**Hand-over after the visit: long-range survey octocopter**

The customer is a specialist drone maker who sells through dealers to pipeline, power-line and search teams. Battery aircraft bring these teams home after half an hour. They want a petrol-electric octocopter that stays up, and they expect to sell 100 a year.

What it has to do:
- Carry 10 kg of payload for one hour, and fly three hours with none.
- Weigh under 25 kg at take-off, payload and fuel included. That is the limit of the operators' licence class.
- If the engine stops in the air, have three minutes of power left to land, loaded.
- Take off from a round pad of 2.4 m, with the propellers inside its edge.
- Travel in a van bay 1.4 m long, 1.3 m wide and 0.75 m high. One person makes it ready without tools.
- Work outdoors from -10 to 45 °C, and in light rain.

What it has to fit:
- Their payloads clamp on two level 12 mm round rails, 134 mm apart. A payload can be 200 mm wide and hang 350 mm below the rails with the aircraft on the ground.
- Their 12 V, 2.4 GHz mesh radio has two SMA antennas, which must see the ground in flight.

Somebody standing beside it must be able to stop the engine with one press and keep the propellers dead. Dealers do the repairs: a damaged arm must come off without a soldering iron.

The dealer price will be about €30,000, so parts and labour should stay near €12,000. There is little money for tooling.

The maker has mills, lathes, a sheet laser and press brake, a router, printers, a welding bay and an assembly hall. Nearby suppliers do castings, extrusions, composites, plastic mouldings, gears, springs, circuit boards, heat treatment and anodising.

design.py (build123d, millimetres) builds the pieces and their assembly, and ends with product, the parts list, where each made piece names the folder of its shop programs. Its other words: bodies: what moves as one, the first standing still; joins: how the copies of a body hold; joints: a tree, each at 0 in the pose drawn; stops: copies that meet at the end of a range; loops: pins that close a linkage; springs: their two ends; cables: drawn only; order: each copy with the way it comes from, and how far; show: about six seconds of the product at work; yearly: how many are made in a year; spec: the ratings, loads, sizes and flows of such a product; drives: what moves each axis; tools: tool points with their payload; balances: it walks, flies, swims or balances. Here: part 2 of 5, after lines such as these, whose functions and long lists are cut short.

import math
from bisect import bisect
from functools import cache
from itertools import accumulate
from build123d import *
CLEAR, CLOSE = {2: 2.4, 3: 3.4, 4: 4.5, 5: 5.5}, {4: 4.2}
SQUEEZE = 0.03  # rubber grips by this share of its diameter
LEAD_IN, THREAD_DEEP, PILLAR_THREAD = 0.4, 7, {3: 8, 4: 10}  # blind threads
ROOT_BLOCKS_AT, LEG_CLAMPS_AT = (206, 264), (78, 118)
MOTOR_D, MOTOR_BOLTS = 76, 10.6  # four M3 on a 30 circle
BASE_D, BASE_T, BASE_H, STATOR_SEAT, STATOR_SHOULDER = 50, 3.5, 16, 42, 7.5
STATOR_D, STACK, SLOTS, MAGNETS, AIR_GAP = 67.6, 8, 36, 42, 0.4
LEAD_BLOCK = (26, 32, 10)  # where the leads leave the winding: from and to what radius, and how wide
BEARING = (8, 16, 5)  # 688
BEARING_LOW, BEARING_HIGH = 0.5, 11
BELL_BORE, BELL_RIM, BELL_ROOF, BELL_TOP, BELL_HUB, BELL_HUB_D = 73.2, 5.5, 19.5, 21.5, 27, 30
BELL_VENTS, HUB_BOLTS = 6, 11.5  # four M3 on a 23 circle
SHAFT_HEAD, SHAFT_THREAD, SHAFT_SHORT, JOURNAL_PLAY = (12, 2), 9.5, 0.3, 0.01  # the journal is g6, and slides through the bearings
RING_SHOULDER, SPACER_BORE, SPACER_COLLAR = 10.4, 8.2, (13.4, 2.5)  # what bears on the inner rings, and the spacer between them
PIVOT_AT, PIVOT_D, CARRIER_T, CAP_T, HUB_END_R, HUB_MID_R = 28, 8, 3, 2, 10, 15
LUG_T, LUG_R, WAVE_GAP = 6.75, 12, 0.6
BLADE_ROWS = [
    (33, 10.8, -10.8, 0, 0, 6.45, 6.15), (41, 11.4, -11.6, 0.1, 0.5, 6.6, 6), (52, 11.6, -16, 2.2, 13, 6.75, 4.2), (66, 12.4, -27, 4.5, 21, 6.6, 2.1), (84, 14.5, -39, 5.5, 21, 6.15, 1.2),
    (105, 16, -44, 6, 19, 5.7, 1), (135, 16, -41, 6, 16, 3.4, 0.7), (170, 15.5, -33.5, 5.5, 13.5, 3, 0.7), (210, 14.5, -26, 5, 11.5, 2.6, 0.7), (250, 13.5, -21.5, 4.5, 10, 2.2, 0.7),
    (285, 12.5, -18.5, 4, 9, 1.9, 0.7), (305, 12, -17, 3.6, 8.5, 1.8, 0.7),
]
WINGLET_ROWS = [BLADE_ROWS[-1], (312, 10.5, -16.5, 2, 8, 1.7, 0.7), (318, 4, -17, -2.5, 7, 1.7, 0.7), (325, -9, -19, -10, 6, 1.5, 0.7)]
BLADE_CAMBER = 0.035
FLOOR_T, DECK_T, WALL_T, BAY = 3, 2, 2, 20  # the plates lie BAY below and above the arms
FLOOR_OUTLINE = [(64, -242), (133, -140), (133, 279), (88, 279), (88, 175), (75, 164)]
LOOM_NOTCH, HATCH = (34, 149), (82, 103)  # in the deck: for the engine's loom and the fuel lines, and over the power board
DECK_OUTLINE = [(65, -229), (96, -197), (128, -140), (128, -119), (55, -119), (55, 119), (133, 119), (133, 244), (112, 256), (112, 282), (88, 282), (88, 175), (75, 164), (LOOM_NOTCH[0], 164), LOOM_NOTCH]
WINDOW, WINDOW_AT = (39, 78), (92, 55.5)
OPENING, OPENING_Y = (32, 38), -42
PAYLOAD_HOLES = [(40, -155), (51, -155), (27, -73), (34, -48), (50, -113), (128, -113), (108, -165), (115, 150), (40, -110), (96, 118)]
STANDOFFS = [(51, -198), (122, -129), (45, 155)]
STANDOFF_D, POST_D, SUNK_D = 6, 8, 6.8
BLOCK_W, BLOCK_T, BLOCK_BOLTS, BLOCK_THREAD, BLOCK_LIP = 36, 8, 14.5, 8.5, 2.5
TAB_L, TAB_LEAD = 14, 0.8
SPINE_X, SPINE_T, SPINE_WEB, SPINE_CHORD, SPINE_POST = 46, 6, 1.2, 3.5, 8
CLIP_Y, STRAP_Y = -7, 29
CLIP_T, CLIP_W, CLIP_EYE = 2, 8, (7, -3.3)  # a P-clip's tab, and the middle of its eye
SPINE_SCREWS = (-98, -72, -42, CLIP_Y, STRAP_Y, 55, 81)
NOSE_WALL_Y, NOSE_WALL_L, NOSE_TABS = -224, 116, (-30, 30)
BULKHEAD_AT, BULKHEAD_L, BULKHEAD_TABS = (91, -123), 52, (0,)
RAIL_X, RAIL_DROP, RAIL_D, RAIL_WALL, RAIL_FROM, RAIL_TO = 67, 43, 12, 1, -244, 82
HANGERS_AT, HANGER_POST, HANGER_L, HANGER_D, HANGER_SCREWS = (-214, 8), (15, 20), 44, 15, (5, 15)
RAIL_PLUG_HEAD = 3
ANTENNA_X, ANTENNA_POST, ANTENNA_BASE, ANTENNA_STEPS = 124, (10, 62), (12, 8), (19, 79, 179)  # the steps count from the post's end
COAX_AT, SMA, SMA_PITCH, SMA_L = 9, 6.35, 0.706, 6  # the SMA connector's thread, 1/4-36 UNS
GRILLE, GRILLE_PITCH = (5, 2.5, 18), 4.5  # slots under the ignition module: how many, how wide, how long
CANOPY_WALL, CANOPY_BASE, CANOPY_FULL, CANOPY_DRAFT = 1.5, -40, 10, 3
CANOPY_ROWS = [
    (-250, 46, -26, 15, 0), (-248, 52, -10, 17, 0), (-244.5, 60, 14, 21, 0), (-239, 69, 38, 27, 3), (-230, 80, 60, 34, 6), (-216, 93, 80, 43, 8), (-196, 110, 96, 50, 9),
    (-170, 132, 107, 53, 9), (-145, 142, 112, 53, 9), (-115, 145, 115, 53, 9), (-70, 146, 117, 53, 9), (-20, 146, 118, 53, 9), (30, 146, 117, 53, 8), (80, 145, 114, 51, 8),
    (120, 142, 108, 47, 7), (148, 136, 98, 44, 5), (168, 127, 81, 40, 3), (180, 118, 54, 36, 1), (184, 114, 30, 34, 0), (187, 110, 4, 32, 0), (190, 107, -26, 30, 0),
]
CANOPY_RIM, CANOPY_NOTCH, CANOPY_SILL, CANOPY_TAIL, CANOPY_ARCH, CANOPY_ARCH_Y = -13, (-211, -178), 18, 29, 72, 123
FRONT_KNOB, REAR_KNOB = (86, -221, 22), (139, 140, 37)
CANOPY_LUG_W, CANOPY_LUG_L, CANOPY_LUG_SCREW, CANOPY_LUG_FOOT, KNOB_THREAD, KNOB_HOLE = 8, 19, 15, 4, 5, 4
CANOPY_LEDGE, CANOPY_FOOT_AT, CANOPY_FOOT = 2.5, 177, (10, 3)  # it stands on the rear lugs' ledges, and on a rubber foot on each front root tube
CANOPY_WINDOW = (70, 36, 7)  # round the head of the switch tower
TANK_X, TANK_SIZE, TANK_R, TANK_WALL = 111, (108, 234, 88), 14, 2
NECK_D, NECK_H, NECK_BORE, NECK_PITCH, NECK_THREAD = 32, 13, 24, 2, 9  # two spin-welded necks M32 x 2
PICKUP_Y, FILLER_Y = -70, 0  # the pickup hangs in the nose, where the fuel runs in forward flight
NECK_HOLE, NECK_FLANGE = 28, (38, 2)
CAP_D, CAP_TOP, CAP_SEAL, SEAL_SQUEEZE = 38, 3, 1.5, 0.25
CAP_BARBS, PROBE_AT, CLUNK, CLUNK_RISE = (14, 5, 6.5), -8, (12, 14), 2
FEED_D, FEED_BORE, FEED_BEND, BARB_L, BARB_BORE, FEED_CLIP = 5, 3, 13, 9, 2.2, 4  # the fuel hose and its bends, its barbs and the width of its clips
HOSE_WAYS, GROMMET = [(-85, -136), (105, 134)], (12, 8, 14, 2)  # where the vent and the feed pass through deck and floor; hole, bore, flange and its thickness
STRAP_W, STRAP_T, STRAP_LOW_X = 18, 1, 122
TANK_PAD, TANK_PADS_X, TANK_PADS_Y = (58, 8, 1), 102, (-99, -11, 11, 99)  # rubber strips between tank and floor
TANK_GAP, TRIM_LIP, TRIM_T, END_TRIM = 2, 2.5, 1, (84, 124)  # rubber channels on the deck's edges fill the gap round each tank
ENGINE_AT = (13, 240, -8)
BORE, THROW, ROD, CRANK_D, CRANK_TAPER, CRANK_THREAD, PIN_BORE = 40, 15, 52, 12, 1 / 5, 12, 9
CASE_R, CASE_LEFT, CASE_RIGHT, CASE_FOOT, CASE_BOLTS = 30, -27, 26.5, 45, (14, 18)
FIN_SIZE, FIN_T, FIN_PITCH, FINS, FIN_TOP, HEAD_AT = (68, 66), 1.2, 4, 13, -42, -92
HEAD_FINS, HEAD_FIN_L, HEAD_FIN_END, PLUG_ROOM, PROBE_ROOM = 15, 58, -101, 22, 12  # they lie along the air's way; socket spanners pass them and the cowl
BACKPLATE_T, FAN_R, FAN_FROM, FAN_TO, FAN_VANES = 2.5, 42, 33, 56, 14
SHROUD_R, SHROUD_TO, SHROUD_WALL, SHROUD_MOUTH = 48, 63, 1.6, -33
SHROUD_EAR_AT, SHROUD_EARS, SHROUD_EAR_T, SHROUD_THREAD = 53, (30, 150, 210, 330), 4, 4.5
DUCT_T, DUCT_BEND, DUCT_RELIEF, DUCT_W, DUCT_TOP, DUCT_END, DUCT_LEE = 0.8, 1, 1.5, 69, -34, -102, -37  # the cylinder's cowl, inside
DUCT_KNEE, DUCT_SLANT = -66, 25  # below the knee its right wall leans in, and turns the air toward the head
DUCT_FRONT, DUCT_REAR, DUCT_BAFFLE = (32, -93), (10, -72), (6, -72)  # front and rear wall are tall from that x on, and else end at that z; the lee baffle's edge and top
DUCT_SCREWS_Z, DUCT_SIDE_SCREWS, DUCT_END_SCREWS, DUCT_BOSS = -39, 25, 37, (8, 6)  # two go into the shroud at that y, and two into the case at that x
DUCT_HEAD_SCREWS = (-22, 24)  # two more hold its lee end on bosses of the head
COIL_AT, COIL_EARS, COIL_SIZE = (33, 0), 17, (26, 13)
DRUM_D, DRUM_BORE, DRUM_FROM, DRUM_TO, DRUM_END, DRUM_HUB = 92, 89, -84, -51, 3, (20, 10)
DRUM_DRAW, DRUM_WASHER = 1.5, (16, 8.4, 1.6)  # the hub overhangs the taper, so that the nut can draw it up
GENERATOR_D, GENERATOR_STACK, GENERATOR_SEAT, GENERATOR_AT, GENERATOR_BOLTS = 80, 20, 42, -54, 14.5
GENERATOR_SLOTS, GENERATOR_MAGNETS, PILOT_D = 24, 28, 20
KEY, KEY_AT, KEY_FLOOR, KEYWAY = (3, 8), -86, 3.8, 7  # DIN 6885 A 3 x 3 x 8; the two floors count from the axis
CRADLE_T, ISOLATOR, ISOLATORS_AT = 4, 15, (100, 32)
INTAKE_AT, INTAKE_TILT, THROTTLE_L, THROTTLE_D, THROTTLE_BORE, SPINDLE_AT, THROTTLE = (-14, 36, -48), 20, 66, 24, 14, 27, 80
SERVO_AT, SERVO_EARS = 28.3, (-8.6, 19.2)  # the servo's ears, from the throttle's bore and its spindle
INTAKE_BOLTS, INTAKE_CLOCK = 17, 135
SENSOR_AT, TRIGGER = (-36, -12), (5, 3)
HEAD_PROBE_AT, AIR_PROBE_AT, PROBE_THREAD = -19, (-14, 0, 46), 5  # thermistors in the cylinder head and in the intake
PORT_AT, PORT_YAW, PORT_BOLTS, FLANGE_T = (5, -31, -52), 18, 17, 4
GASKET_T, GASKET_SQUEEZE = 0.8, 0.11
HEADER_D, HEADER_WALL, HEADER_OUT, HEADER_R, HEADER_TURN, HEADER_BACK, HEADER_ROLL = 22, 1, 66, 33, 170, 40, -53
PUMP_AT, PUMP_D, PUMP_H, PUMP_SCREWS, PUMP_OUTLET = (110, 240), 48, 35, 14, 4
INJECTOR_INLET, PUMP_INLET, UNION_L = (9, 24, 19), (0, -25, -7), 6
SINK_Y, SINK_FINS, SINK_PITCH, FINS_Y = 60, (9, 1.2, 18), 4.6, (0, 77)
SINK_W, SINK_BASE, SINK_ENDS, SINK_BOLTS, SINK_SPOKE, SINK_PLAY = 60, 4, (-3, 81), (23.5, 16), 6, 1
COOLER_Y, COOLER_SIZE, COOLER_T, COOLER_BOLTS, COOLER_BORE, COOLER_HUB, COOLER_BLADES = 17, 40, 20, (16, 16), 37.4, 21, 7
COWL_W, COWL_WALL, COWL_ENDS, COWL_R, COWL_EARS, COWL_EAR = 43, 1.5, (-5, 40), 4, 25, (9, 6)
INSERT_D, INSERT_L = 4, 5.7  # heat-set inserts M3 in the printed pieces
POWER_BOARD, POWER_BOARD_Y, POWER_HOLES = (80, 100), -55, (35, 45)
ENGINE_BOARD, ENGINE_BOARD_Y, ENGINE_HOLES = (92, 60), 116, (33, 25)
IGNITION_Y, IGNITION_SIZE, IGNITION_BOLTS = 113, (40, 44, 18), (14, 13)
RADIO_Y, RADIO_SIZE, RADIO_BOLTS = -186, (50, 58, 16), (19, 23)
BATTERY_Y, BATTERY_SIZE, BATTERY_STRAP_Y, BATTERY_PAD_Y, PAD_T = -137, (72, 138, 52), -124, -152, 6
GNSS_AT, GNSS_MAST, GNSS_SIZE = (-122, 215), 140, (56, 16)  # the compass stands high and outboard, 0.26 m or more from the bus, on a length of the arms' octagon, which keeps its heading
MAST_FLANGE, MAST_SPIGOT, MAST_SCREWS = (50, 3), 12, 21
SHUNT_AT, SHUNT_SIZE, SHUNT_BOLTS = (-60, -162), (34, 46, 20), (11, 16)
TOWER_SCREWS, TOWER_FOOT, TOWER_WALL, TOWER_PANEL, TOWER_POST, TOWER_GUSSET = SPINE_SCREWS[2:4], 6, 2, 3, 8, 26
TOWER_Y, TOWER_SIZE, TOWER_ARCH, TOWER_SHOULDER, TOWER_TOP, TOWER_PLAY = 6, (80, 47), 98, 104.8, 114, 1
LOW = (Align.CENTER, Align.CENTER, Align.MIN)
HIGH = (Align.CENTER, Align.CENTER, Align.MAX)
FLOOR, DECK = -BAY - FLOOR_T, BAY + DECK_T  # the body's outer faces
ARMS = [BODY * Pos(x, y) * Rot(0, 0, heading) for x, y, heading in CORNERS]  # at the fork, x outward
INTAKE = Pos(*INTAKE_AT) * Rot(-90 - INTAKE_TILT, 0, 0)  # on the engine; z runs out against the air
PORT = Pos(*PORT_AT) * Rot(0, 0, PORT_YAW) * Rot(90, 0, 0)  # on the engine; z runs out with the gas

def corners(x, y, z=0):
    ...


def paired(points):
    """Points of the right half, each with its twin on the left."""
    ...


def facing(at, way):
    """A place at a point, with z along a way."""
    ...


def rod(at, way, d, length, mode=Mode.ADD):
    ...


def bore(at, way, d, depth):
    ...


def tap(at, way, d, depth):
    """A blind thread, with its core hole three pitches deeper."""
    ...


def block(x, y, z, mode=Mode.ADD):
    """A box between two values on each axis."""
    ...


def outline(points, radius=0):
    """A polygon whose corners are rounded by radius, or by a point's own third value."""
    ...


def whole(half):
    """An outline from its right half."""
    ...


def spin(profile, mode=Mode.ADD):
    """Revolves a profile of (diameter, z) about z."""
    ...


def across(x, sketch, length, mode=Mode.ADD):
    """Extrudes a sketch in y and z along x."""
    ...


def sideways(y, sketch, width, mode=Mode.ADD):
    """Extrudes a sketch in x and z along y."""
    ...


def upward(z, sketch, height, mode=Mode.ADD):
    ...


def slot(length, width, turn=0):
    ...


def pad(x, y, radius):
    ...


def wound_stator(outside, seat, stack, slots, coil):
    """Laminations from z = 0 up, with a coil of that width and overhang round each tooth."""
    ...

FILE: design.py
def magnet_ring(outside, inside, height, poles):
    """A steel yoke lined with magnets."""
    with BuildPart() as ring:
        with BuildSketch():
            Circle(outside / 2)
            Circle(inside / 2, mode=Mode.SUBTRACT)
            with PolarLocations(inside / 2, poles):
                Rectangle((outside - inside) / 2, 1, mode=Mode.SUBTRACT)
        extrude(amount=height)
    return ring.part


@cache
def make_motor_stator():
    inner, outer, wide = LEAD_BLOCK
    with BuildPart() as stator:
        add(wound_stator(STATOR_D, STATOR_SEAT, STACK, SLOTS, (3.8, 3)))
        block((inner, outer), (-wide / 2, wide / 2), (0.1 - STATOR_SHOULDER, -2.5))
    return stator.part


@cache
def make_motor_magnets():
    return magnet_ring(BELL_BORE - 0.06, STATOR_D + 2 * AIR_GAP, STACK + 1, MAGNETS)


HUB_HOLES = corners(HUB_BOLTS / math.sqrt(2), HUB_BOLTS / math.sqrt(2))


@cache
def make_motor_bell():
    shaft, c = BEARING[0], LEAD_IN
    with BuildPart() as bell:
        spin([(shaft, BASE_H), (RING_SHOULDER, BASE_H), (RING_SHOULDER, BASE_H + 0.5), (14, BASE_H + 0.5), (14, BELL_ROOF), (BELL_BORE - 3, BELL_ROOF), (BELL_BORE - 3, BASE_H), (BELL_BORE, BASE_H), (BELL_BORE, BELL_RIM + c), (BELL_BORE + 2 * c, BELL_RIM),
              (MOTOR_D, BELL_RIM), (MOTOR_D, BELL_TOP - 2), (MOTOR_D - 4, BELL_TOP), (BELL_HUB_D + 3, BELL_TOP), (BELL_HUB_D, BELL_TOP + 1.5), (BELL_HUB_D, BELL_HUB), (shaft + 2 * c, BELL_HUB), (shaft, BELL_HUB - c)])
        for k in range(BELL_VENTS):
            upward(BELL_ROOF, Rot(0, 0, 360 * k / BELL_VENTS) * outline([(19, -7), (31, -13), (33, 0), (31, 13), (19, 7)], 3.2), BELL_TOP - BELL_ROOF, Mode.SUBTRACT)
        for x, y, _ in HUB_HOLES:
            bore((x, y, BELL_HUB), (0, 0, -1), 3, BELL_HUB - BELL_ROOF)
    return bell.part


SHAFT_END = BEARING_LOW + SHAFT_SHORT  # it ends inside the lower ring, so that the screw clamps rings and spacer against the bell
JOURNAL, SHAFT_SEAT = BEARING[0] - JOURNAL_PLAY, BEARING[0] + 0.03
LAND_AT = BEARING_LOW + BEARING[2]
LAND_L = BEARING_HIGH - LAND_AT


@cache
def make_motor_shaft(stock=0):
    """It is ground on its journal and its seat, and pressed into the bell; its head centres the propeller."""
    (head, high), run, fast, c = SHAFT_HEAD, JOURNAL + 2 * stock, SHAFT_SEAT + 2 * stock, LEAD_IN
    with BuildPart() as shaft:
        spin([(0, SHAFT_END), (run - 2 * c, SHAFT_END), (run, SHAFT_END + c), (run, BASE_H), (fast, BASE_H + 0.5), (fast, BELL_HUB), (head - 0.05, BELL_HUB), (head - 0.05, BELL_HUB + high - c), (head - 0.05 - 2 * c, BELL_HUB + high), (0, BELL_HUB + high)])
        tap((0, 0, SHAFT_END), (0, 0, 1), 5, SHAFT_THREAD)
    return shaft.part


@cache
def make_bearing_spacer():
    """It is as long as the base's land, and takes the shaft screw's force from one inner ring to the other, past the balls. Its collar keeps it in line until the shaft is in."""
    (collar, wide), c = SPACER_COLLAR, LEAD_IN
    low, high = (LAND_L - wide) / 2, (LAND_L + wide) / 2
    with BuildPart() as spacer:
        spin([(SPACER_BORE, 0), (RING_SHOULDER, 0), (RING_SHOULDER, low), (collar - 2 * c, low), (collar, low + c), (collar, high - c), (collar - 2 * c, high), (RING_SHOULDER, high), (RING_SHOULDER, LAND_L), (SPACER_BORE, LAND_L)])
    return spacer.part


# ================================================================ Propeller

PIVOT_H = LUG_T + WAVE_GAP


def hub_outline():
    return outline(whole([(PIVOT_AT + HUB_END_R, 1.5 - HUB_END_R, 9), (PIVOT_AT + HUB_END_R, HUB_END_R - 1.5, 9), (8, HUB_MID_R, 20)])[:-1] + [(-PIVOT_AT - HUB_END_R, 1.5 - HUB_END_R, 9), (-8, -HUB_MID_R, 20), (8, -HUB_MID_R, 20)])


@cache
def make_blade_carrier():
    with BuildPart() as carrier:
        upward(0, hub_outline(), CARRIER_T)
        for x in (-PIVOT_AT, PIVOT_AT):
            rod((x, 0, CARRIER_T), (0, 0, 1), PIVOT_D - 0.1, PIVOT_H)
            bore((x, 0, 0), (0, 0, 1), 4, CARRIER_T + PIVOT_H)
        Hole(SHAFT_HEAD[0] / 2)
        with Locations(HUB_HOLES):
            Hole(CLEAR[3] / 2)
    return carrier.part


@cache
def make_blade_cap():
    with BuildPart() as cap:
        upward(0, hub_outline(), CAP_T)
        upward(0, outline(whole([(9, -12), (20.5, -7), (20.5, 7), (9, 12)]), 4), CAP_T, Mode.SUBTRACT)
        with Locations((-PIVOT_AT, 0), (PIVOT_AT, 0)):
            Hole(CLEAR[4] / 2)
    return cap.part


def blade_line(row, hand, face):
    """A section's upper (face 1), middle (0) or lower (-1) line, from the leading edge back."""
    radius, lead, trail, rise, pitch, thick, edge = row
    chord, points = lead - trail, []
    camber = BLADE_CAMBER * min(pitch / 10, 1) * chord
    for t in (0, 0.04, 0.14, 0.3, 0.5, 0.7, 0.87, 1):
        body = edge + (thick - edge) * 2.6 * math.sqrt(t) * (1 - t)
        points.append(Vector(radius - PIVOT_AT, hand * (lead - t * chord), rise - t * chord * math.tan(math.radians(pitch)) + 4 * camber * t * (1 - t) + face * body / 2))
    return points


def blade_section(row, hand):
    upper, lower = (blade_line(row, hand, face) for face in (1, -1))
    steps = list(range(len(upper)))
    return Wire([Edge.make_spline(upper, parameters=steps), Edge.make_line(upper[-1], lower[-1]), Edge.make_spline(lower[::-1], parameters=steps), Edge.make_line(lower[0], upper[0])])


def blended(rows, parts):
    """More rows between the given ones, on curves that never overshoot them."""
    rates = [[(v - u) / (b[0] - a[0]) for u, v in zip(a, b)] for a, b in zip(rows, rows[1:])]
    slopes = [rates[0], *([2 * p * q / (p + q) if p * q > 0 else 0 for p, q in zip(a, b)] for a, b in zip(rates, rates[1:])), rates[-1]]
    out = []
    for k, t in [(k, n / parts) for k in range(len(rates)) for n in range(parts)]:
        h = rows[k + 1][0] - rows[k][0]
        out.append([(1 + 2 * t) * (1 - t) ** 2 * a + t * (1 - t) ** 2 * h * p + t * t * (3 - 2 * t) * b + t * t * (t - 1) * h * q for a, b, p, q in zip(rows[k], rows[k + 1], slopes[k], slopes[k + 1])])
    return out + [rows[-1]]


BLADE_SECTIONS = blended(BLADE_ROWS, 2)


def blade_span(rows, hand):
    return Solid.make_loft([blade_section(row, hand) for row in rows])


@cache
def make_blade(hand):
    with BuildPart() as blade:
        add(blade_span(BLADE_SECTIONS, hand))
        add(blade_span(WINGLET_ROWS, hand))
        Cylinder(LUG_R, LUG_T)
        Hole(PIVOT_D / 2 + 0.05)
    return blade.part


# ================================================================ Body

BLOCKS = [arm * Pos(-at, 0) for arm in ARMS for at in ROOT_BLOCKS_AT]
ROOT_BOLTS = [tuple((place * Pos(0, y)).position)[:2] for place in BLOCKS for y in (-BLOCK_BOLTS, BLOCK_BOLTS)]
POSTS = [(x, ENGINE_AT[1] + y) for x, y, _ in corners(*ISOLATORS_AT)]
SPINE_WALLS = [Pos(x, 0) * Rot(0, 0, 90) for x in (-SPINE_X, SPINE_X)]
BULKHEADS = [Pos(*at) for at in paired([BULKHEAD_AT])]
TABS = [wall * Pos(at, 0) for walls, tabs in ((BULKHEADS, BULKHEAD_TABS), ([Pos(0, NOSE_WALL_Y)], NOSE_TABS)) for wall in walls for at in tabs]
HANGERS = paired([(RAIL_X, y) for y in HANGERS_AT])
STRAP_ENDS, CLIPS, TOWER_FEET = (paired([(SPINE_X, y) for y in ys]) for ys in ([STRAP_Y], [CLIP_Y], TOWER_SCREWS))
SPINE_HOLES, PILLARS = paired([(SPINE_X, y) for y in SPINE_SCREWS]), paired(STANDOFFS)
FLOOR_SCREWS = PILLARS + [at for at in SPINE_HOLES if at not in CLIPS]
DECK_SCREWS = PILLARS + [at for at in SPINE_HOLES if at not in STRAP_ENDS + TOWER_FEET]


def about(y, size):
    """Four holes round a point on the centre line."""
    return [(a, y + b) for a, b, _ in corners(*size)]


def frame_plate(half, thickness):
    """What floor and deck share: the outline, the slots for the walls, and the holes of blocks, spine, standoffs, posts and hoses."""
    with BuildPart() as plate:
        upward(0, outline(whole(half), 4), thickness)
        for tab in TABS:
            upward(0, tab * slot(TAB_L + WALL_T + 0.4, WALL_T + 0.2), thickness, Mode.SUBTRACT)
        with Locations(ROOT_BOLTS + PILLARS + SPINE_HOLES):
            Hole(CLEAR[3] / 2)
        with Locations(HOSE_WAYS):
            Hole(GROMMET[0] / 2)
        with Locations(POSTS):
            Hole(CLEAR[4] / 2)
    return plate.part


FLOOR_SUNK = [(x, y + at) for x, y in HANGERS for at in HANGER_SCREWS] + paired([(ANTENNA_X, 0), (STRAP_LOW_X, STRAP_Y)])
PUMP_HOLES = [(PUMP_AT[0] + x, PUMP_AT[1]) for x in (-PUMP_SCREWS, PUMP_SCREWS)]
MAST_HOLES = [(GNSS_AT[0], GNSS_AT[1] + y) for y in (-MAST_SCREWS, MAST_SCREWS)]
SHUNT_HOLES = [(SHUNT_AT[0] + x, SHUNT_AT[1] + y) for x, y, _ in corners(*SHUNT_BOLTS)]
COWL_HOLES = paired([(COWL_EARS, COOLER_Y)])
FINS_W = (SINK_FINS[0] - 1) * SINK_PITCH + SINK_FINS[1]
FLOOR_HOLES = paired(PAYLOAD_HOLES) + PUMP_HOLES + COWL_HOLES + about(SINK_Y, SINK_BOLTS) + about(POWER_BOARD_Y, POWER_HOLES) + about(IGNITION_Y, IGNITION_BOLTS) + about(RADIO_Y, RADIO_BOLTS)


@cache
def make_floor_plate():
    with BuildPart() as floor:
        add(frame_plate(FLOOR_OUTLINE, FLOOR_T))
        with BuildSketch():
            with Locations(corners(*WINDOW_AT)):
                RectangleRounded(*WINDOW, 7)
            with Locations((0, OPENING_Y)):
                RectangleRounded(*OPENING, 4)
            with Locations((0, sum(FINS_Y) / 2)):
                RectangleRounded(FINS_W + 2 * SINK_PLAY, FINS_Y[1] - FINS_Y[0] + 2 * SINK_PLAY, 2.5)
            with Locations((0, IGNITION_Y)), GridLocations(GRILLE_PITCH, 0, GRILLE[0], 1):
                SlotOverall(GRILLE[2], GRILLE[1], rotation=90)
            with Locations(FLOOR_HOLES):
                Circle(CLEAR[3] / 2)
        extrude(amount=FLOOR_T, mode=Mode.SUBTRACT)
        with Locations([(x, y, FLOOR_T) for x, y in FLOOR_SUNK]):
            CounterSinkHole(CLEAR[3] / 2, SUNK_D / 2, counter_sink_angle=90)
    return floor.part


@cache
def make_deck_plate():
    plain = MAST_HOLES + SHUNT_HOLES + about(ENGINE_BOARD_Y, ENGINE_HOLES)
    plain += [tuple((lug * Pos(-CANOPY_LUG_SCREW, 0)).position)[:2] for lug in CANOPY_LUGS]
    with BuildPart() as deck:
        add(frame_plate(DECK_OUTLINE, DECK_T))
        with BuildSketch():
            with Locations(plain):
                Circle(CLEAR[3] / 2)
            with Locations(GNSS_AT):
                Circle(GROMMET[0] / 2)
            with Locations(paired([(BATTERY_SIZE[0] / 2 + 0.6, BATTERY_STRAP_Y)])):  # for the battery's strap
                SlotOverall(STRAP_W + 4, 3, rotation=90)
            with Locations((0, POWER_BOARD_Y)):  # the power board is plugged and changed through it
                RectangleRounded(*HATCH, 4)
        extrude(amount=DECK_T, mode=Mode.SUBTRACT)
    return deck.part


@cache
def make_edge_trim():
    """A rubber channel round the deck's notch, from the middle of its front edge."""
    with BuildPart() as trim:
        for grow, z, height, mode in ((2.5, -1, DECK_T + 2, Mode.ADD), (2.5, 0, DECK_T, Mode.SUBTRACT), (0, 0, DECK_T, Mode.ADD), (-1, -1, DECK_T + 2, Mode.SUBTRACT)):
            upward(z, outline(whole([(LOOM_NOTCH[0] + grow, -grow, 4 + grow), (LOOM_NOTCH[0] + grow, 11)])), height, mode)
    return trim.part


@cache
def make_wall(length, tabs):
    """It is bonded to the floor, and stands in floor and deck on tabs with a lead-in, whose roots are relieved for the cutter."""
    with BuildSketch() as tab:
        Rectangle(TAB_L, 2 * DECK)
        chamfer(tab.vertices(), TAB_LEAD)
    with BuildPart() as wall:
        with BuildSketch():
            Rectangle(length, 2 * BAY)
            with Locations([(at, 0) for at in tabs]):
                add(tab.sketch)
            with Locations([(at + x, y) for at in tabs for x, y, _ in corners(TAB_L / 2 + 1.25, BAY)]):
                Circle(1.25, mode=Mode.SUBTRACT)
        extrude(amount=WALL_T)
    return wall.part


SPINE_THREADS = [((at, side * BAY, 0), (0, -side, 0)) for at in SPINE_SCREWS for side in (-1, 1)]


@cache
def make_spine_wall():
    """A web with two chords and a post for each pair of screws. Screwed to floor and deck, the two walls close the waist to a box."""
    with BuildPart() as wall:
        block((SPINE_SCREWS[0] - SPINE_POST / 2, SPINE_SCREWS[-1] + SPINE_POST / 2), (-BAY, BAY), (-SPINE_T / 2, SPINE_T / 2))
        for a, b in zip(SPINE_SCREWS, SPINE_SCREWS[1:]):
            upward(SPINE_WEB - SPINE_T / 2, Pos((a + b) / 2, 0) * pad(b - a - SPINE_POST, 2 * (BAY - SPINE_CHORD), 4.5), SPINE_T, Mode.SUBTRACT)
        for at, way in SPINE_THREADS:
            tap(at, way, 3, PILLAR_THREAD[3])
    return wall.part


@cache
def make_pillar(outside, height, d):
    """A round pillar, tapped at both ends."""
    c, depth = LEAD_IN, PILLAR_THREAD[d]
    with BuildPart() as pillar:
        spin([(0, 0), (outside - 2 * c, 0), (outside, c), (outside, height - c), (outside - 2 * c, height), (0, height)])
        tap((0, 0, 0), (0, 0, 1), d, depth)
        tap((0, 0, height), (0, 0, -1), d, depth)
    return pillar.part


@cache
def make_rail_hanger():
    (wide, long), top = HANGER_POST, RAIL_DROP + FLOOR
    with BuildPart() as hanger:
        rod((0, 0, 0), (0, 1, 0), HANGER_D, HANGER_L)
        block((-wide / 2, wide / 2), (0, long), (0, top))
        bore((0, 0, 0), (0, 1, 0), RAIL_D + 0.1, HANGER_L)
        for y in HANGER_SCREWS:
            tap((0, y, top), (0, 0, -1), 3, PILLAR_THREAD[3])
    return hanger.part


@cache
def make_rail_plug():
    """The tube's end lies on z = 0."""
    d, head, inside = RAIL_D, RAIL_PLUG_HEAD, RAIL_D - 2 * RAIL_WALL
    rib, core = inside * (1 + SQUEEZE), inside - 2
    ribs = [point for z in (-2, -5, -8) for point in ((core, z), (rib, z), (rib, z - 1), (core, z - 2))]
    with BuildPart() as plug:
        spin([(0, head), (d - 2, head), (d, head - 1), (d, 0), (core, 0), *ribs, (0, -10)])
        with Locations((0, 0, head)), PolarLocations(d / 4, 6):
            Cylinder(d / 10, 1, align=HIGH, mode=Mode.SUBTRACT)
    return plug.part


@cache
def make_opening_guard():
    """It keeps the plate's edge off the antenna leads."""
    w, l = OPENING
    with BuildPart() as guard:
        upward(-3, pad(w + 6, l + 6, 6), 3)
        upward(0, pad(w - 0.4, l - 0.4, 3.8), FLOOR_T)
        upward(-3, pad(w - 4, l - 4, 2), FLOOR_T + 3, Mode.SUBTRACT)
    return guard.part


@cache
def make_lead_clip():
    """A nylon P-clip for a lead of 4."""
    with BuildPart() as clip:
        upward(-CLIP_T, Pos(0, 1) * pad(CLIP_W, 10, 1), CLIP_T)
        rod((-CLIP_W / 2, *CLIP_EYE), (1, 0, 0), 6.6, CLIP_W)
        bore((-CLIP_W / 2, *CLIP_EYE), (1, 0, 0), 4.2, CLIP_W)
        Hole(CLEAR[3] / 2)
    return clip.part

@cache
def make_antenna_socket():
    """An SMA base with an M3 stud in its back; the lead comes down beside the post, into a ferrule."""
    d, high = ANTENNA_BASE
    with BuildPart() as socket:
        spin([(0, 6), (3, 6), (3, 0), (d - 1, 0), (d, -0.5), (d, 0.5 - high), (d - 1, -high), (SMA, -high), (SMA, -high - SMA_L), (0, -high - SMA_L)])
        upward(-1, Pos(COAX_AT / 2, 0) * slot(COAX_AT + 6.5, 6.5), 2 - high)
        rod((COAX_AT, 0, -1), (0, 0, 1), 5.5, 7)
    return socket.part


@cache
def make_antenna():
    """A coupling nut, a gooseneck and a radome."""
    top, (nut, neck, tip) = -ANTENNA_BASE[1], ANTENNA_STEPS
    with BuildPart() as antenna:
        spin([(0, top - SMA_L), (SMA, top - SMA_L), (SMA, top), (10, top), (10, 2 - nut), (8, -nut), (8, -neck), (12, -neck - 1), (12, 2 - tip), (10, -tip), (0, -tip)])
    return antenna.part


# ================================================================ Canopy

def canopy_section(y, half, crest, groove, depth):
    """One row as points from the left rim over the two shoulders to the right rim."""
    high, n = crest - CANOPY_BASE, CANOPY_FULL
    channel = [(groove * at, share) for at, share in ((0, 1), (0.4, 1), (0.75, 1), (0.9, 1), (1, 0.86), (1.09, 0.5), (1.18, 0.14), (1.3, 0))]
    points = [(x, CANOPY_BASE + high * (1 - (x / half) ** n) ** (1 / n) - depth * share) for x, share in channel]
    first = math.atan2((points[-1][1] - CANOPY_BASE) / high, points[-1][0] / half)
    rays = [(math.cos(a), math.sin(a)) for a in (first * (1 - k / 1000) for k in range(1001))]
    fine = [(half * c / (c ** n + s ** n) ** (1 / n), CANOPY_BASE + high * s / (c ** n + s ** n) ** (1 / n)) for c, s in rays]
    run = [0, *accumulate(math.dist(a, b) for a, b in zip(fine, fine[1:]))]
    points += [fine[bisect(run, run[-1] * share) - 1] for share in (0.05, 0.13, 0.23, 0.34, 0.46, 0.59, 0.72, 0.86, 1)]
    lean = math.tan(math.radians(CANOPY_DRAFT)) / half
    return [Vector(x * (1 - lean * (z - CANOPY_BASE)), y, z) for x, z in [(-x, z) for x, z in points[:0:-1]] + points]


def canopy_lines(wall):
    """Its sections on the forming tool, or a wall outside it."""
    grid = [canopy_section(*row) for row in blended(CANOPY_ROWS, 2)]
    middle = grid[len(grid) // 2]
    steps = [0, *accumulate((b - a).length for a, b in zip(middle, middle[1:]))]

    def slope(points, k):
        return sum(((b - a).normalized() for a, b in zip(points[max(k - 1, 0):k + 1], points[max(k, 1):k + 2])), Vector())

    def normal(n, k):
        return slope(grid[n], k).cross(slope([row[k] for row in grid], n)).normalized()

    return [Edge.make_spline([p + wall * normal(n, k) for k, p in enumerate(row)], parameters=steps) for n, row in enumerate(grid)]


@cache
def canopy_face(wall):
    return Shell.make_loft([Wire(line) for line in canopy_lines(wall)]).face()


def knob_seats(near):
    """The right and the left place on the canopy's inside that lie nearest to a knob; z points out."""
    face = canopy_face(0)
    at = face.closest_points(Vertex(*near))[0]
    out = face.normal_at(at)
    out *= math.copysign(1, out.X)
    return [Plane(point, z_dir=way) for point, way in zip(paired([tuple(at)]), paired([tuple(out)]))]


KNOB_SEATS = knob_seats(FRONT_KNOB) + knob_seats(REAR_KNOB)
CANOPY_LUGS = [Pos(seat.origin.X, seat.origin.Y, DECK) * Rot(0, 0, math.degrees(math.atan2(seat.z_dir.Y, seat.z_dir.X))) for seat in KNOB_SEATS]
CANOPY_TRIM = [(-280, CANOPY_RIM), (CANOPY_NOTCH[0], CANOPY_RIM), (CANOPY_NOTCH[0], CANOPY_SILL, 6.5), (CANOPY_NOTCH[1], CANOPY_SILL, 6.5), (CANOPY_NOTCH[1], CANOPY_RIM),
               (-CANOPY_ARCH_Y, CANOPY_RIM), (-CANOPY_ARCH_Y, CANOPY_ARCH, 16), (CANOPY_ARCH_Y, CANOPY_ARCH, 16), (CANOPY_ARCH_Y, CANOPY_TAIL), (220, CANOPY_TAIL)]


def parted(blank, wall):
    """What of a blank lies within the canopy's face, and what lies beyond it."""
    return sorted(blank.split(canopy_face(wall), Keep.ALL), key=lambda part: part.bounding_box().size.X)


@cache
def make_canopy():
    with BuildPart() as blank:
        across(-180, outline(CANOPY_TRIM + [(220, 140), (-280, 140)]), 360)
    shell = parted(parted(blank.part, CANOPY_WALL)[0], 0)[1]
    with BuildPart() as canopy:
        add(shell)
        for seat in KNOB_SEATS:
            bore(seat.origin - 2 * seat.z_dir, seat.z_dir, KNOB_HOLE, 6)
        upward(TOWER_SHOULDER, Pos(0, TOWER_Y) * pad(*CANOPY_WINDOW), 20, Mode.SUBTRACT)
    return canopy.part


def lug_thread(k):
    """Where a knob enters its lug, and the way it points."""
    seat = KNOB_SEATS[k]
    out = Vector(math.hypot(seat.z_dir.X, seat.z_dir.Y), 0, seat.z_dir.Z)
    return Vector(0, 0, seat.origin.Z - DECK) - 0.1 * out, -out


@cache
def make_canopy_lug(k):
    """An angle on the deck, whose face leans with the canopy. The front one hangs over the deck's edge; the rear one has a ledge under the canopy's rim."""
    at, way = lug_thread(k)
    up, foot, thick = Vector(way.Z, 0, -way.X), CANOPY_LUG_FOOT, 7.5
    low, top = at - 4 * up, at + 4 * up
    if low.Z < 0:
        side = [(-thick, 0, 1), (-thick, low.Z), (low.X, low.Z), (top.X, foot)]
    else:
        ledge = CANOPY_TAIL - DECK
        side = [(CANOPY_LEDGE, 0), (CANOPY_LEDGE, ledge), (low.X - 1.2, ledge, 1.05), (low.X - 1.2, low.Z - 1.6, 1.05), (low.X, low.Z), (top.X, top.Z), (-thick - 0.5, top.Z), (-thick - 0.5, foot, 1.6)]
    with BuildPart() as lug:
        sideways(-CANOPY_LUG_W / 2, outline([(-CANOPY_LUG_L, foot), (-CANOPY_LUG_L, 0), *side]), CANOPY_LUG_W)
        tap(at - 0.1 * way, way, 3, KNOB_THREAD + 0.1)
        bore((-CANOPY_LUG_SCREW, 0, 0), (0, 0, 1), 3, foot)
    return lug.part


@cache
def make_canopy_foot():
    d, high = CANOPY_FOOT
    with BuildPart() as foot:
        spin([(0, 0), (d, 0), (d - 1.6, -high), (0, -high)])
    return foot.part


@cache
def make_canopy_knob():
    """A thumb screw M3 x 6 with a plastic head."""
    with BuildPart() as knob:
        spin([(0, 8), (9, 8), (11, 7), (11, 2.5), (7, 2), (7, 0), (3, 0), (3, -6), (0, -6)])
        with Locations((0, 0, 5)), PolarLocations(5.9, 12):
            Cylinder(0.8, 7, mode=Mode.SUBTRACT)
    return knob.part


# ================================================================ Tanks

NECKS = [(0, PICKUP_Y), (0, FILLER_Y)]
TANK_FLOOR = TANK_PAD[2] - BAY
NECK_TOP = TANK_SIZE[2] + NECK_H
CAP_ROOF = CAP_SEAL - SEAL_SQUEEZE  # a cap's origin lies on the neck's rim
CAP_BARB_AT = [(CAP_BARBS[0], side * CAP_BARBS[1], CAP_ROOF + CAP_BARBS[2]) for side in (1, -1)]  # fuel out; air or fuel in
PICKUP_TOP = -2  # under the cap
PICKUP_L = NECK_TOP + PICKUP_TOP - TANK_WALL - CLUNK_RISE


@cache
def make_barb():
    shank, bead = FEED_BORE + 0.2, FEED_BORE + 0.7
    with BuildPart() as barb:
        spin([(BARB_BORE, 0), (shank, 0), (shank, BARB_L - 3), (bead, BARB_L - 3), (FEED_BORE, BARB_L), (BARB_BORE, BARB_L)])
    return barb.part


def barb(at, way, depth):
    """A hose barb, and its passage into the body."""
    with Locations(facing(at, way)):
        add(make_barb())
    bore(at, -Vector(way), BARB_BORE, depth)


def tank_body(inset):
    """The tank's outside, or the room within a wall of inset."""
    with BuildPart() as body:
        with Locations((0, 0, TANK_SIZE[2] / 2)):
            Box(*(size - 2 * inset for size in TANK_SIZE))
        fillet(body.edges(), TANK_R - inset)
    return body.part


@cache
def make_tank():
    with BuildPart() as tank:
        add(tank_body(0))
        add(tank_body(TANK_WALL), mode=Mode.SUBTRACT)
        for x, y in NECKS:
            bore((x, y, TANK_SIZE[2]), (0, 0, -1), NECK_HOLE, 2 * TANK_WALL)
    return tank.part


@cache
def make_tank_neck():
    """Its pilot centres it in the tank's hole, and its flange is welded on the tank by spinning."""
    (flange, t), pilot, c = NECK_FLANGE, NECK_HOLE - 0.2, LEAD_IN
    with BuildPart() as neck:
        spin([(NECK_BORE, -TANK_WALL), (pilot - 2 * c, -TANK_WALL), (pilot, c - TANK_WALL), (pilot, 0), (flange, 0), (flange, t), (NECK_D, t), (NECK_D, NECK_H), (NECK_BORE, NECK_H)])
    return neck.part


@cache
def make_filler_cap():
    top = CAP_ROOF + CAP_TOP
    with BuildPart() as cap:
        spin([(0, top), (CAP_D - 2, top), (CAP_D, top - 1), (CAP_D, -NECK_THREAD), (NECK_D, -NECK_THREAD), (NECK_D, CAP_ROOF), (0, CAP_ROOF)])
        with PolarLocations(CAP_D / 2 + 0.7, 16):
            Cylinder(1.4, 2 * NECK_H, mode=Mode.SUBTRACT)
    return cap.part


@cache
def make_tank_cap():
    """One barb leads to the pickup; the other leads in through a ball valve, which shuts when the tank is upset. The rod is a capacitive level probe."""
    (x, y, z), high = CAP_BARB_AT[0], CAP_BARBS[2] + 3.5
    with BuildPart() as cap:
        add(make_filler_cap())
        upward(CAP_ROOF, Pos(x / 2 - 6, 0) * pad(x + 12, 2 * y + 8, 2), high)
        rod((PROBE_AT, 0, CAP_ROOF), (0, 0, -1), 5, CAP_ROOF + NECK_TOP - TANK_WALL - 3)
        rod((0, -y, CAP_ROOF), (0, 0, -1), 7, NECK_H)
        rod((0, y, CAP_ROOF), (0, 0, -1), FEED_D, CAP_ROOF - PICKUP_TOP)
        barb((0, y, PICKUP_TOP), (0, 0, -1), z - PICKUP_TOP + BARB_BORE / 2 + 0.2)
        bore((0, -y, z + BARB_BORE / 2 + 0.2), (0, 0, -1), BARB_BORE, z + NECK_H)
        for at in CAP_BARB_AT:
            barb(at, (1, 0, 0), x + BARB_BORE / 2 + 0.2)
    return cap.part


@cache
def make_tank_pickup():
    """A hose with a weighted felt filter. It hangs plumb beside the level probe, and passes the neck with it."""
    d, long = CLUNK
    with BuildPart() as pickup:
        spin([(FEED_BORE, 0), (FEED_D, 0), (FEED_D, long - PICKUP_L), (d - 2, long - PICKUP_L), (d, long - PICKUP_L - 1), (d, 1 - PICKUP_L), (d - 2, -PICKUP_L), (FEED_BORE, -PICKUP_L)])
    return pickup.part


@cache
def make_tank_trim(length):
    """A rubber channel along y, on an edge of the deck at x = 0. The tank bears on its nose."""
    with BuildPart() as trim:
        sideways(-length / 2, outline([(-TRIM_LIP, -TRIM_T), (TANK_GAP, -TRIM_T, 1), (TANK_GAP, DECK_T + TRIM_T, 1), (-TRIM_LIP, DECK_T + TRIM_T)]), length)
        block((-TRIM_LIP, 0), (-length / 2, length / 2), (0, DECK_T), Mode.SUBTRACT)
    return trim.part


@cache
def make_tank_strap():
    """From the deck over the trim and the tank, and round its outer side to the floor's underside."""
    (w, _, h), r, t = TANK_SIZE, TANK_R, STRAP_T
    inner, outer, top, low, edge = TANK_X - w / 2, TANK_X + w / 2, TANK_FLOOR + h, TANK_FLOOR, FLOOR_OUTLINE[1][0]
    end, lip, trim = SPINE_X - 5, inner - TANK_GAP - TRIM_LIP, DECK + TRIM_T
    with BuildPart() as strap:
        sideways(-STRAP_W / 2, outline([
            (end, DECK), (lip - 2, DECK), (lip, trim), (inner, trim, 2), (inner, top, r), (outer, top, r), (outer, low, r), (edge + 5, low), (edge + 1, FLOOR), (STRAP_LOW_X - 6, FLOOR), (STRAP_LOW_X - 6, FLOOR - t),
            (edge + 1.4, FLOOR - t), (edge + 5.4, low - t), (outer + t, low - t, r + t), (outer + t, top + t, r + t), (inner - t, top + t, r + t), (inner - t, trim + t, 1), (lip - 0.2, trim + t), (lip - 2.2, DECK + t), (end, DECK + t)]), STRAP_W)
        bore((SPINE_X, 0, DECK), (0, 0, 1), CLEAR[3], t)
        bore((STRAP_LOW_X, 0, FLOOR), (0, 0, -1), CLEAR[3], t)
    return strap.part


# ================================================================ Engine: a bought core, hung head down, with its crankshaft along x

EARS = [(SHROUD_EAR_AT * math.cos(math.radians(a)), SHROUD_EAR_AT * math.sin(math.radians(a))) for a in SHROUD_EARS]
CARRIER_HOLES = corners(GENERATOR_BOLTS / math.sqrt(2), GENERATOR_BOLTS / math.sqrt(2))
BACKPLATE = CASE_RIGHT + BACKPLATE_T
INTAKE_FLANGE = Rot(0, 0, INTAKE_CLOCK)
EXHAUST_FACE, INTAKE_FACE = (flange * Pos(0, 0, -GASKET_T * (1 - GASKET_SQUEEZE)) for flange in (PORT, INTAKE * INTAKE_FLANGE))
TAPER_FROM, TAPER_L = DRUM_FROM + DRUM_END, DRUM_END + DRUM_HUB[1] - DRUM_DRAW
TO_RIGHT, TO_LEFT = Rot(0, 90, 0), Rot(0, -90, 0)  # turn z along the crankshaft


def fan_outline(inset=0, ears=False):
    with BuildSketch() as sketch:
        Circle(SHROUD_R - inset)
        if ears:
            for a in SHROUD_EARS:
                add(Rot(0, 0, a) * Pos(SHROUD_EAR_AT - 6, 0) * slot(21, 9))
    return sketch.sketch


DUCT_END_SEATS = [((DUCT_END_SCREWS, side * DUCT_W / 2, DUCT_SCREWS_Z), (0, side, 0)) for side in (-1, 1)]
DUCT_SIDE_SEATS = [((SHROUD_TO, side * DUCT_SIDE_SCREWS, DUCT_SCREWS_Z), (1, 0, 0)) for side in (-1, 1)]
DUCT_HEAD_SEATS = [((DUCT_HEAD_SCREWS[0], side * DUCT_HEAD_SCREWS[1], DUCT_END), (0, 0, -1)) for side in (-1, 1)]
FLANGES = (EXHAUST_FACE, PORT_BOLTS, HEADER_D - 3), (INTAKE_FACE, INTAKE_BOLTS, THROTTLE_BORE)


def cooling_fins():
    """Round the barrel and under the head, 0.09 m2 with these two. They leave room for the fan and for both flanges."""
    last = FIN_TOP - (FINS - 1) * FIN_PITCH
    with BuildPart() as fins:
        for k in range(FINS):
            upward(FIN_TOP - k * FIN_PITCH, pad(*FIN_SIZE, 8), -FIN_T)
        with Locations((0, 0, last - FIN_T)), GridLocations(0, FIN_PITCH, 1, HEAD_FINS):
            Box(HEAD_FIN_L, FIN_T, last - FIN_T - HEAD_FIN_END, align=HIGH)
        for x, d in ((0, PLUG_ROOM), (HEAD_PROBE_AT, PROBE_ROOM)):
            bore((x, 0, HEAD_AT), (0, 0, -1), d, HEAD_AT - HEAD_FIN_END)
        across(CASE_RIGHT, fan_outline(), FIN_SIZE[0], Mode.SUBTRACT)
        for place, bolts, _ in FLANGES:
            extrude(place * slot(2 * bolts + 15, 33), 20, dir=Plane(place).z_dir, mode=Mode.SUBTRACT)
    return fins.part


@cache
def make_engine_case():
    with BuildPart() as case:
        rod((CASE_LEFT, 0, 0), (1, 0, 0), 2 * CASE_R, CASE_RIGHT - CASE_LEFT)
        rod((CASE_LEFT, 0, 0), (-1, 0, 0), PILOT_D, 3)
        upward(0, pad(2 * CASE_BOLTS[0] + 11, 2 * CASE_BOLTS[1] + 11, 5), CASE_FOOT)
        for x in (-20, -8, 8, 20):  # ribs
            rod((x - 1, 0, 0), (1, 0, 0), 2 * CASE_R + 6, 2)
        across(CASE_RIGHT, fan_outline(ears=True), BACKPLATE_T)
        rod((0, 0, 0), (0, 0, -1), BORE + 7, -HEAD_AT)
        add(cooling_fins())
        for (x, y, z), out in DUCT_END_SEATS:  # cheeks for the cowl
            block((BACKPLATE - 1, x + 4), (y, y - DUCT_BOSS[1] * out[1]), (z - 4, z + 4))
            bore((x, y, z), -Vector(out), 3, DUCT_BOSS[1])
        for at, out in DUCT_HEAD_SEATS:
            rod(at, -Vector(out), DUCT_BOSS[0] - 0.4, HEAD_AT - DUCT_END + FIN_T)
            bore(at, -Vector(out), 3, DUCT_BOSS[1])
        for place, bolts, port in FLANGES:
            way = Plane(place).z_dir
            extrude(place * slot(2 * bolts + 10, 25), 20, dir=-way)
            bore(place.position, -way, port, 24)
            for x in (-bolts, bolts):
                bore((place * Pos(x, 0)).position, -way, 4, 10)
        rod((-13, 0, 0), (1, 0, 0), 50, 26, Mode.SUBTRACT)  # crank chamber
        bore((0, 0, 0), (0, 0, -1), BORE, -HEAD_AT - 8)
        bore((0, 0, HEAD_AT), (0, 0, 1), 10, 8)  # spark plug, M10 x 1
        bore((HEAD_PROBE_AT, 0, HEAD_AT), (0, 0, 1), 4, PROBE_THREAD + 1.5)
        bore((CASE_LEFT - 3, 0, 0), (1, 0, 0), CRANK_D + 0.1, 70)
        for at in corners(*CASE_BOLTS, CASE_FOOT):
            bore(at, (0, 0, -1), 4, 11)
        for y, z, _ in CARRIER_HOLES:
            bore((CASE_LEFT, y, z), (1, 0, 0), 4, 11)
        for y, z in EARS:
            rod((BACKPLATE, y, z), (-1, 0, 0), 8, SHROUD_THREAD)
            bore((BACKPLATE, y, z), (-1, 0, 0), 3, SHROUD_THREAD)
        bore((CASE_RIGHT, *SENSOR_AT), (1, 0, 0), 6, BACKPLATE_T)  # crank sensor
    return case.part


@cache
def make_crankshaft():
    with BuildPart() as crank:
        rod((TAPER_FROM, 0, 0), (1, 0, 0), CRANK_D, FAN_TO - TAPER_FROM)
        with Locations(facing((TAPER_FROM, 0, 0), (-1, 0, 0))):
            Cone(CRANK_D / 2, (CRANK_D - CRANK_TAPER * TAPER_L) / 2, TAPER_L, align=LOW)
        rod((TAPER_FROM - TAPER_L, 0, 0), (-1, 0, 0), 8, CRANK_THREAD)
        rod((-12.8, 0, 0), (1, 0, 0), 43, 25.6)
        rod((-5, 0, 0), (1, 0, 0), 44, 10, Mode.SUBTRACT)
        rod((-5, 0, -THROW), (1, 0, 0), 10, 10)
        rod((FAN_FROM, 0, 0), (1, 0, 0), 2 * FAN_R, 4)
        rod((FAN_FROM, 0, 0), (1, 0, 0), 30, 14)
        with BuildSketch(Plane.YZ.offset(FAN_FROM)):
            with PolarLocations(FAN_R - 10, FAN_VANES):
                Rectangle(19, 1.6, rotation=25)
        extrude(amount=FAN_TO - FAN_FROM)
        upward(KEY_FLOOR, Pos(KEY_AT, 0) * slot(KEY[1], KEY[0]), 3, Mode.SUBTRACT)
        bore((FAN_FROM, *SENSOR_AT), (1, 0, 0), TRIGGER[0] + 0.06, TRIGGER[1])
    return crank.part


@cache
def make_gasket(bolts, port):
    with BuildPart() as gasket:
        upward(-GASKET_T * GASKET_SQUEEZE / 2, slot(2 * bolts + 10, 25), GASKET_T)
        Hole(port / 2)
        with Locations((-bolts, 0), (bolts, 0)):
            Hole(CLEAR[4] / 2)
    return gasket.part


@cache
def make_connecting_rod():
    """From the crank pin down to the piston pin."""
    with BuildPart() as link:
        rod((-4.9, 0, 0), (1, 0, 0), 17, 9.8)
        rod((-4.9, 0, -ROD), (1, 0, 0), 14, 9.8)
        block((-2.5, 2.5), (-4.5, 4.5), (-ROD, 0))
        bore((-5, 0, 0), (1, 0, 0), 10.06, 10)
        bore((-5, 0, -ROD), (1, 0, 0), PIN_BORE + 0.06, 10)
    return link.part


@cache
def make_piston():
    """With its pin, from the pin's centre."""
    d = BORE - 0.1
    with BuildPart() as piston:
        spin([(d - 4, 14), (d, 14), (d, -10), (d - 2, -10), (d - 2, -11), (d, -11), (d, -14), (0, -16), (0, -11), (d - 8, -9), (d - 4, 0)])
        rod((-17, 0, 0), (1, 0, 0), PIN_BORE, 34)
    return piston.part


@cache
def make_spark_plug():
    with BuildPart() as plug:
        spin([(0, 8), (10, 8), (10, 0), (14, 0), (14, -3), (9, -3), (9, -24), (4, -25), (4, -30), (0, -30)])
        with BuildSketch(Plane.XY.offset(-3)):
            RegularPolygon(7, 6, major_radius=False)
        extrude(amount=-6)
    return plug.part


@cache
def make_plug_cap():
    grip = 9 * (1 - SQUEEZE)
    with BuildPart() as cap:
        spin([(grip, -15), (15, -15), (16, -26), (14, -37), (9, -39), (0, -39), (0, -30), (4, -30), (4, -25), (grip, -24)])
        rod((4, 0, -31), (1, 0, 0), 9, 11)
    return cap.part


@cache
def make_fan_shroud():
    """Air enters through the grille and leaves by the mouth below, into the metal cowl. The engine's backplate stands between it and the exhaust."""
    (boss, deep), wall = DUCT_BOSS, SHROUD_WALL + 0.6
    with BuildPart() as shroud:
        across(BACKPLATE, fan_outline(), SHROUD_TO - BACKPLATE)
        fillet(shroud.faces().sort_by(Axis.X)[-1].edges(), 3)
        across(BACKPLATE, fan_outline(ears=True), SHROUD_EAR_T)
        across(BACKPLATE, fan_outline(SHROUD_WALL), SHROUD_TO - BACKPLATE - wall, Mode.SUBTRACT)
        block((BACKPLATE, SHROUD_TO), (-SHROUD_R, SHROUD_R), (-SHROUD_R, SHROUD_MOUTH), Mode.SUBTRACT)
        across(SHROUD_TO, outline(whole([(DUCT_SIDE_SCREWS + 6, DUCT_SCREWS_Z - 6, 5), (DUCT_SIDE_SCREWS + 6, SHROUD_MOUTH + 3)])), -wall)
        with BuildSketch(Plane.YZ.offset(SHROUD_TO)):
            Circle(31)
            with GridLocations(7, 0, 9, 1):
                Rectangle(2, 70, mode=Mode.SUBTRACT)
        extrude(amount=-4, mode=Mode.SUBTRACT)
        for y, z in EARS:
            bore((BACKPLATE, y, z), (1, 0, 0), CLEAR[3], SHROUD_EAR_T)
        for at, out in DUCT_SIDE_SEATS:
            rod(at, -Vector(out), boss, deep)
            bore(at, -Vector(out), INSERT_D, deep)
    return shroud.part


DUCT_LEAN = math.tan(math.radians(DUCT_SLANT))
DUCT_FOOT = SHROUD_TO - (DUCT_KNEE - DUCT_END) * DUCT_LEAN
DUCT_TURNS = [math.tan(math.radians(turn / 2)) for turn in (90 - DUCT_SLANT, DUCT_SLANT)]  # how far the two bends of the right wall reach, for each mm of radius
DUCT_FLOOR = DUCT_LEE + DUCT_BEND, DUCT_FOOT - DUCT_BEND * DUCT_TURNS[0], DUCT_W / 2 - DUCT_BEND  # where the bends begin: left, right, and at each side
DUCT_SEAM, DUCT_CLOSED = 0.2, DUCT_BEND + DUCT_RELIEF  # so high above the floor the corners close to a seam


def duct_walls():
    """The cowl's front, rear and lee wall. Each is a place on its inside at the floor's level, with y up and z outward, and its outline there, which begins with the edge on its bend."""
    (left, right, half), low, shut, top, knee = DUCT_FLOOR, DUCT_BEND, DUCT_CLOSED, DUCT_TOP - DUCT_END, DUCT_KNEE - DUCT_END
    left, right, half, lee, end, side = left + DUCT_RELIEF, right - DUCT_RELIEF, half - DUCT_RELIEF, DUCT_LEE + DUCT_SEAM, SHROUD_TO - DUCT_SEAM, DUCT_W / 2 - DUCT_SEAM

    def stepped(tall_from, z, way):
        points = [(left, low), (right, low), (right, shut), (end - (knee - shut) * DUCT_LEAN, shut), (end, knee), (end, top, 1), (tall_from, top, 2), (tall_from, z - DUCT_END, 4), (lee, z - DUCT_END, 1), (lee, shut), (left, shut)]
        return [(way * x, *rest) for x, *rest in points]

    edge, baffle = DUCT_BAFFLE[0], DUCT_BAFFLE[1] - DUCT_END
    return [
        (Plane((0, -DUCT_W / 2, DUCT_END), (1, 0, 0), (0, -1, 0)), stepped(*DUCT_FRONT, 1)),
        (Plane((0, DUCT_W / 2, DUCT_END), (-1, 0, 0), (0, 1, 0)), stepped(*DUCT_REAR, -1)),
        (Plane((DUCT_LEE, 0, DUCT_END), (0, -1, 0), (-1, 0, 0)), [(-half, low), (-edge, low), (-edge, baffle, 4), (-side, baffle, 1), (-side, shut), (-half, shut)]),
    ]


def duct_floor():
    """With a relief at the end of each bend."""
    left, right, half = DUCT_FLOOR
    with BuildSketch() as floor:
        add(outline([(left, -half), (right, -half), (right, half), (left, half)]))
        with Locations([(x, y) for x in (left, right) for y in (-half, half)], (left, DUCT_BAFFLE[0] - DUCT_RELIEF)):
            Rectangle(2 * DUCT_RELIEF, 2 * DUCT_RELIEF, mode=Mode.SUBTRACT)
        screws = [(COIL_AT[0], COIL_AT[1] + y) for y in (-COIL_EARS, COIL_EARS)] + [at[:2] for at, _ in DUCT_HEAD_SEATS]
        for places, d in (([(0, 0)], PLUG_ROOM), ([(HEAD_PROBE_AT, 0)], PROBE_ROOM), (screws, CLEAR[3])):
            with Locations(places):
                Circle(d / 2, mode=Mode.SUBTRACT)
    return floor.sketch


@cache
def make_cylinder_cowl():
    """A folded tray. It takes the fan's air from the shroud's mouth, holds it between the fins of barrel and head, and turns it round the barrel's lee. It carries the coil."""
    t, r, (_, right, half), (foot, knee) = DUCT_T, DUCT_BEND, DUCT_FLOOR, DUCT_TURNS
    with BuildPart() as cowl:
        sideways(DUCT_SEAM - DUCT_W / 2, outline([
            (right - 1, DUCT_END), (DUCT_FOOT, DUCT_END, r), (SHROUD_TO, DUCT_KNEE, r), (SHROUD_TO, DUCT_TOP), (SHROUD_TO + t, DUCT_TOP),
            (SHROUD_TO + t, DUCT_KNEE - t * knee, r + t), (DUCT_FOOT + t * foot, DUCT_END - t, r + t), (right - 1, DUCT_END - t)]), DUCT_W - 2 * DUCT_SEAM)
        for side in (-1, 1):
            block((right - 1, SHROUD_TO), (side * (half - DUCT_RELIEF), side * DUCT_W), (DUCT_END - t, DUCT_END + DUCT_CLOSED), Mode.SUBTRACT)
        upward(DUCT_END, duct_floor(), -t)
        for place, points in duct_walls():
            extrude(place * outline(points), t, dir=place.z_dir)
            with BuildSketch(Plane(place.from_local_coords((points[0][0], r, -r)), place.z_dir, -place.x_dir)):
                Circle(r + t)
                Circle(r, mode=Mode.SUBTRACT)
                Rectangle(2 * r + t, 2 * r + t, align=(Align.MIN, Align.MAX), mode=Mode.INTERSECT)
            extrude(amount=abs(points[1][0] - points[0][0]), dir=place.x_dir * (points[1][0] - points[0][0]))
        for at, out in DUCT_END_SEATS + DUCT_SIDE_SEATS:
            bore(at, out, CLEAR[3], t)
    return cowl.part


@cache
def make_ignition_coil():
    with BuildPart() as coil:
        upward(0, pad(COIL_SIZE[0], 2 * COIL_EARS + 8, 5), -COIL_SIZE[1])
        for y in (-COIL_EARS, COIL_EARS):
            bore((0, y, 0), (0, 0, -1), 3, 8)
    return coil.part


@cache
def make_trigger_magnet():
    with BuildPart() as magnet:
        Cylinder(TRIGGER[0] / 2, TRIGGER[1], align=LOW)
    return magnet.part


@cache
def make_crank_sensor():
    """A Hall sensor M6 x 1 that looks at the flywheel."""
    with BuildPart() as sensor:
        spin([(0, -BACKPLATE_T - 3), (6, -BACKPLATE_T - 3), (6, 0), (9, 0), (9, 4), (5, 4), (5, 10), (0, 10)])
    return sensor.part


@cache
def make_temperature_probe():
    with BuildPart() as probe:
        spin([(0, -PROBE_THREAD), (4, -PROBE_THREAD), (4, 7), (0, 7)])
        with BuildSketch():
            RegularPolygon(3.5, 6, major_radius=False)
        extrude(amount=3)
    return probe.part


# ---- Intake

@cache
def make_throttle_body():
    """With its injector below and a seat for the servo on the right."""
    with BuildPart() as body:
        upward(0, slot(2 * INTAKE_BOLTS + 10, 25, INTAKE_CLOCK), FLANGE_T)
        rod((0, 0, 0), (0, 0, 1), THROTTLE_D, THROTTLE_L)
        block((0, 14), (-6, 6), (SPINDLE_AT - 12, SPINDLE_AT + 22))
        for z in SERVO_EARS:
            block((0, SERVO_AT), (-4, 4), (SPINDLE_AT + z - 1.8, SPINDLE_AT + z + 1.8))
            bore((SERVO_AT, 0, SPINDLE_AT + z), (-1, 0, 0), 2, 7)
        rod((0, 8, INJECTOR_INLET[2]), (0, 1, 0), 12, 20)
        rod(INJECTOR_INLET, (-1, 0, 0), 7, INJECTOR_INLET[0])
        barb(INJECTOR_INLET, (1, 0, 0), INJECTOR_INLET[0])
        rod(AIR_PROBE_AT, (1, 0, 0), 9, PROBE_THREAD)
        bore(AIR_PROBE_AT, (1, 0, 0), 4, -AIR_PROBE_AT[0])
        Hole(THROTTLE_BORE / 2)
        bore((-THROTTLE_D / 2 + 1, 0, SPINDLE_AT), (1, 0, 0), 4.06, 40)
        with PolarLocations(INTAKE_BOLTS, 2, INTAKE_CLOCK):
            Cylinder(CLEAR[4] / 2, FLANGE_T, align=LOW, mode=Mode.SUBTRACT)
    return body.part


@cache
def make_throttle_spindle():
    """The butterfly at idle, and a splined socket for the servo."""
    with BuildPart() as spindle:
        rod((-THROTTLE_D / 2 + 1.2, 0, 0), (1, 0, 0), 4, 26)
        rod((14.1, 0, 0), (1, 0, 0), 8, 5.4)
        bore((19.5, 0, 0), (-1, 0, 0), 4.8, 2.6)
        Cylinder(THROTTLE_BORE / 2 - 0.15, 0.8, rotation=(5, 0, 0))
    return spindle.part


@cache
def make_servo_case():
    """Micro servo, 13 g: the ears' underside is z = 0 and the output's axis is z."""
    with BuildPart() as case:
        block((-16.7, 6.1), (-6.1, 6.1), (-15.9, 6.8))
        upward(0, Pos(-5.3, 0) * pad(32.3, 12.2, 1), 2.5)
        rod((0, 0, 6.8), (0, 0, 1), 11.6, 4)
        rod((-6.6, 0, 6.8), (0, 0, 1), 5.6, 4)
        bore((0, 0, 10.8), (0, 0, -1), 4.9, 2)
        for x in SERVO_EARS:
            bore((-x, 0, 0), (0, 0, 1), 2.2, 2.5)
    return case.part
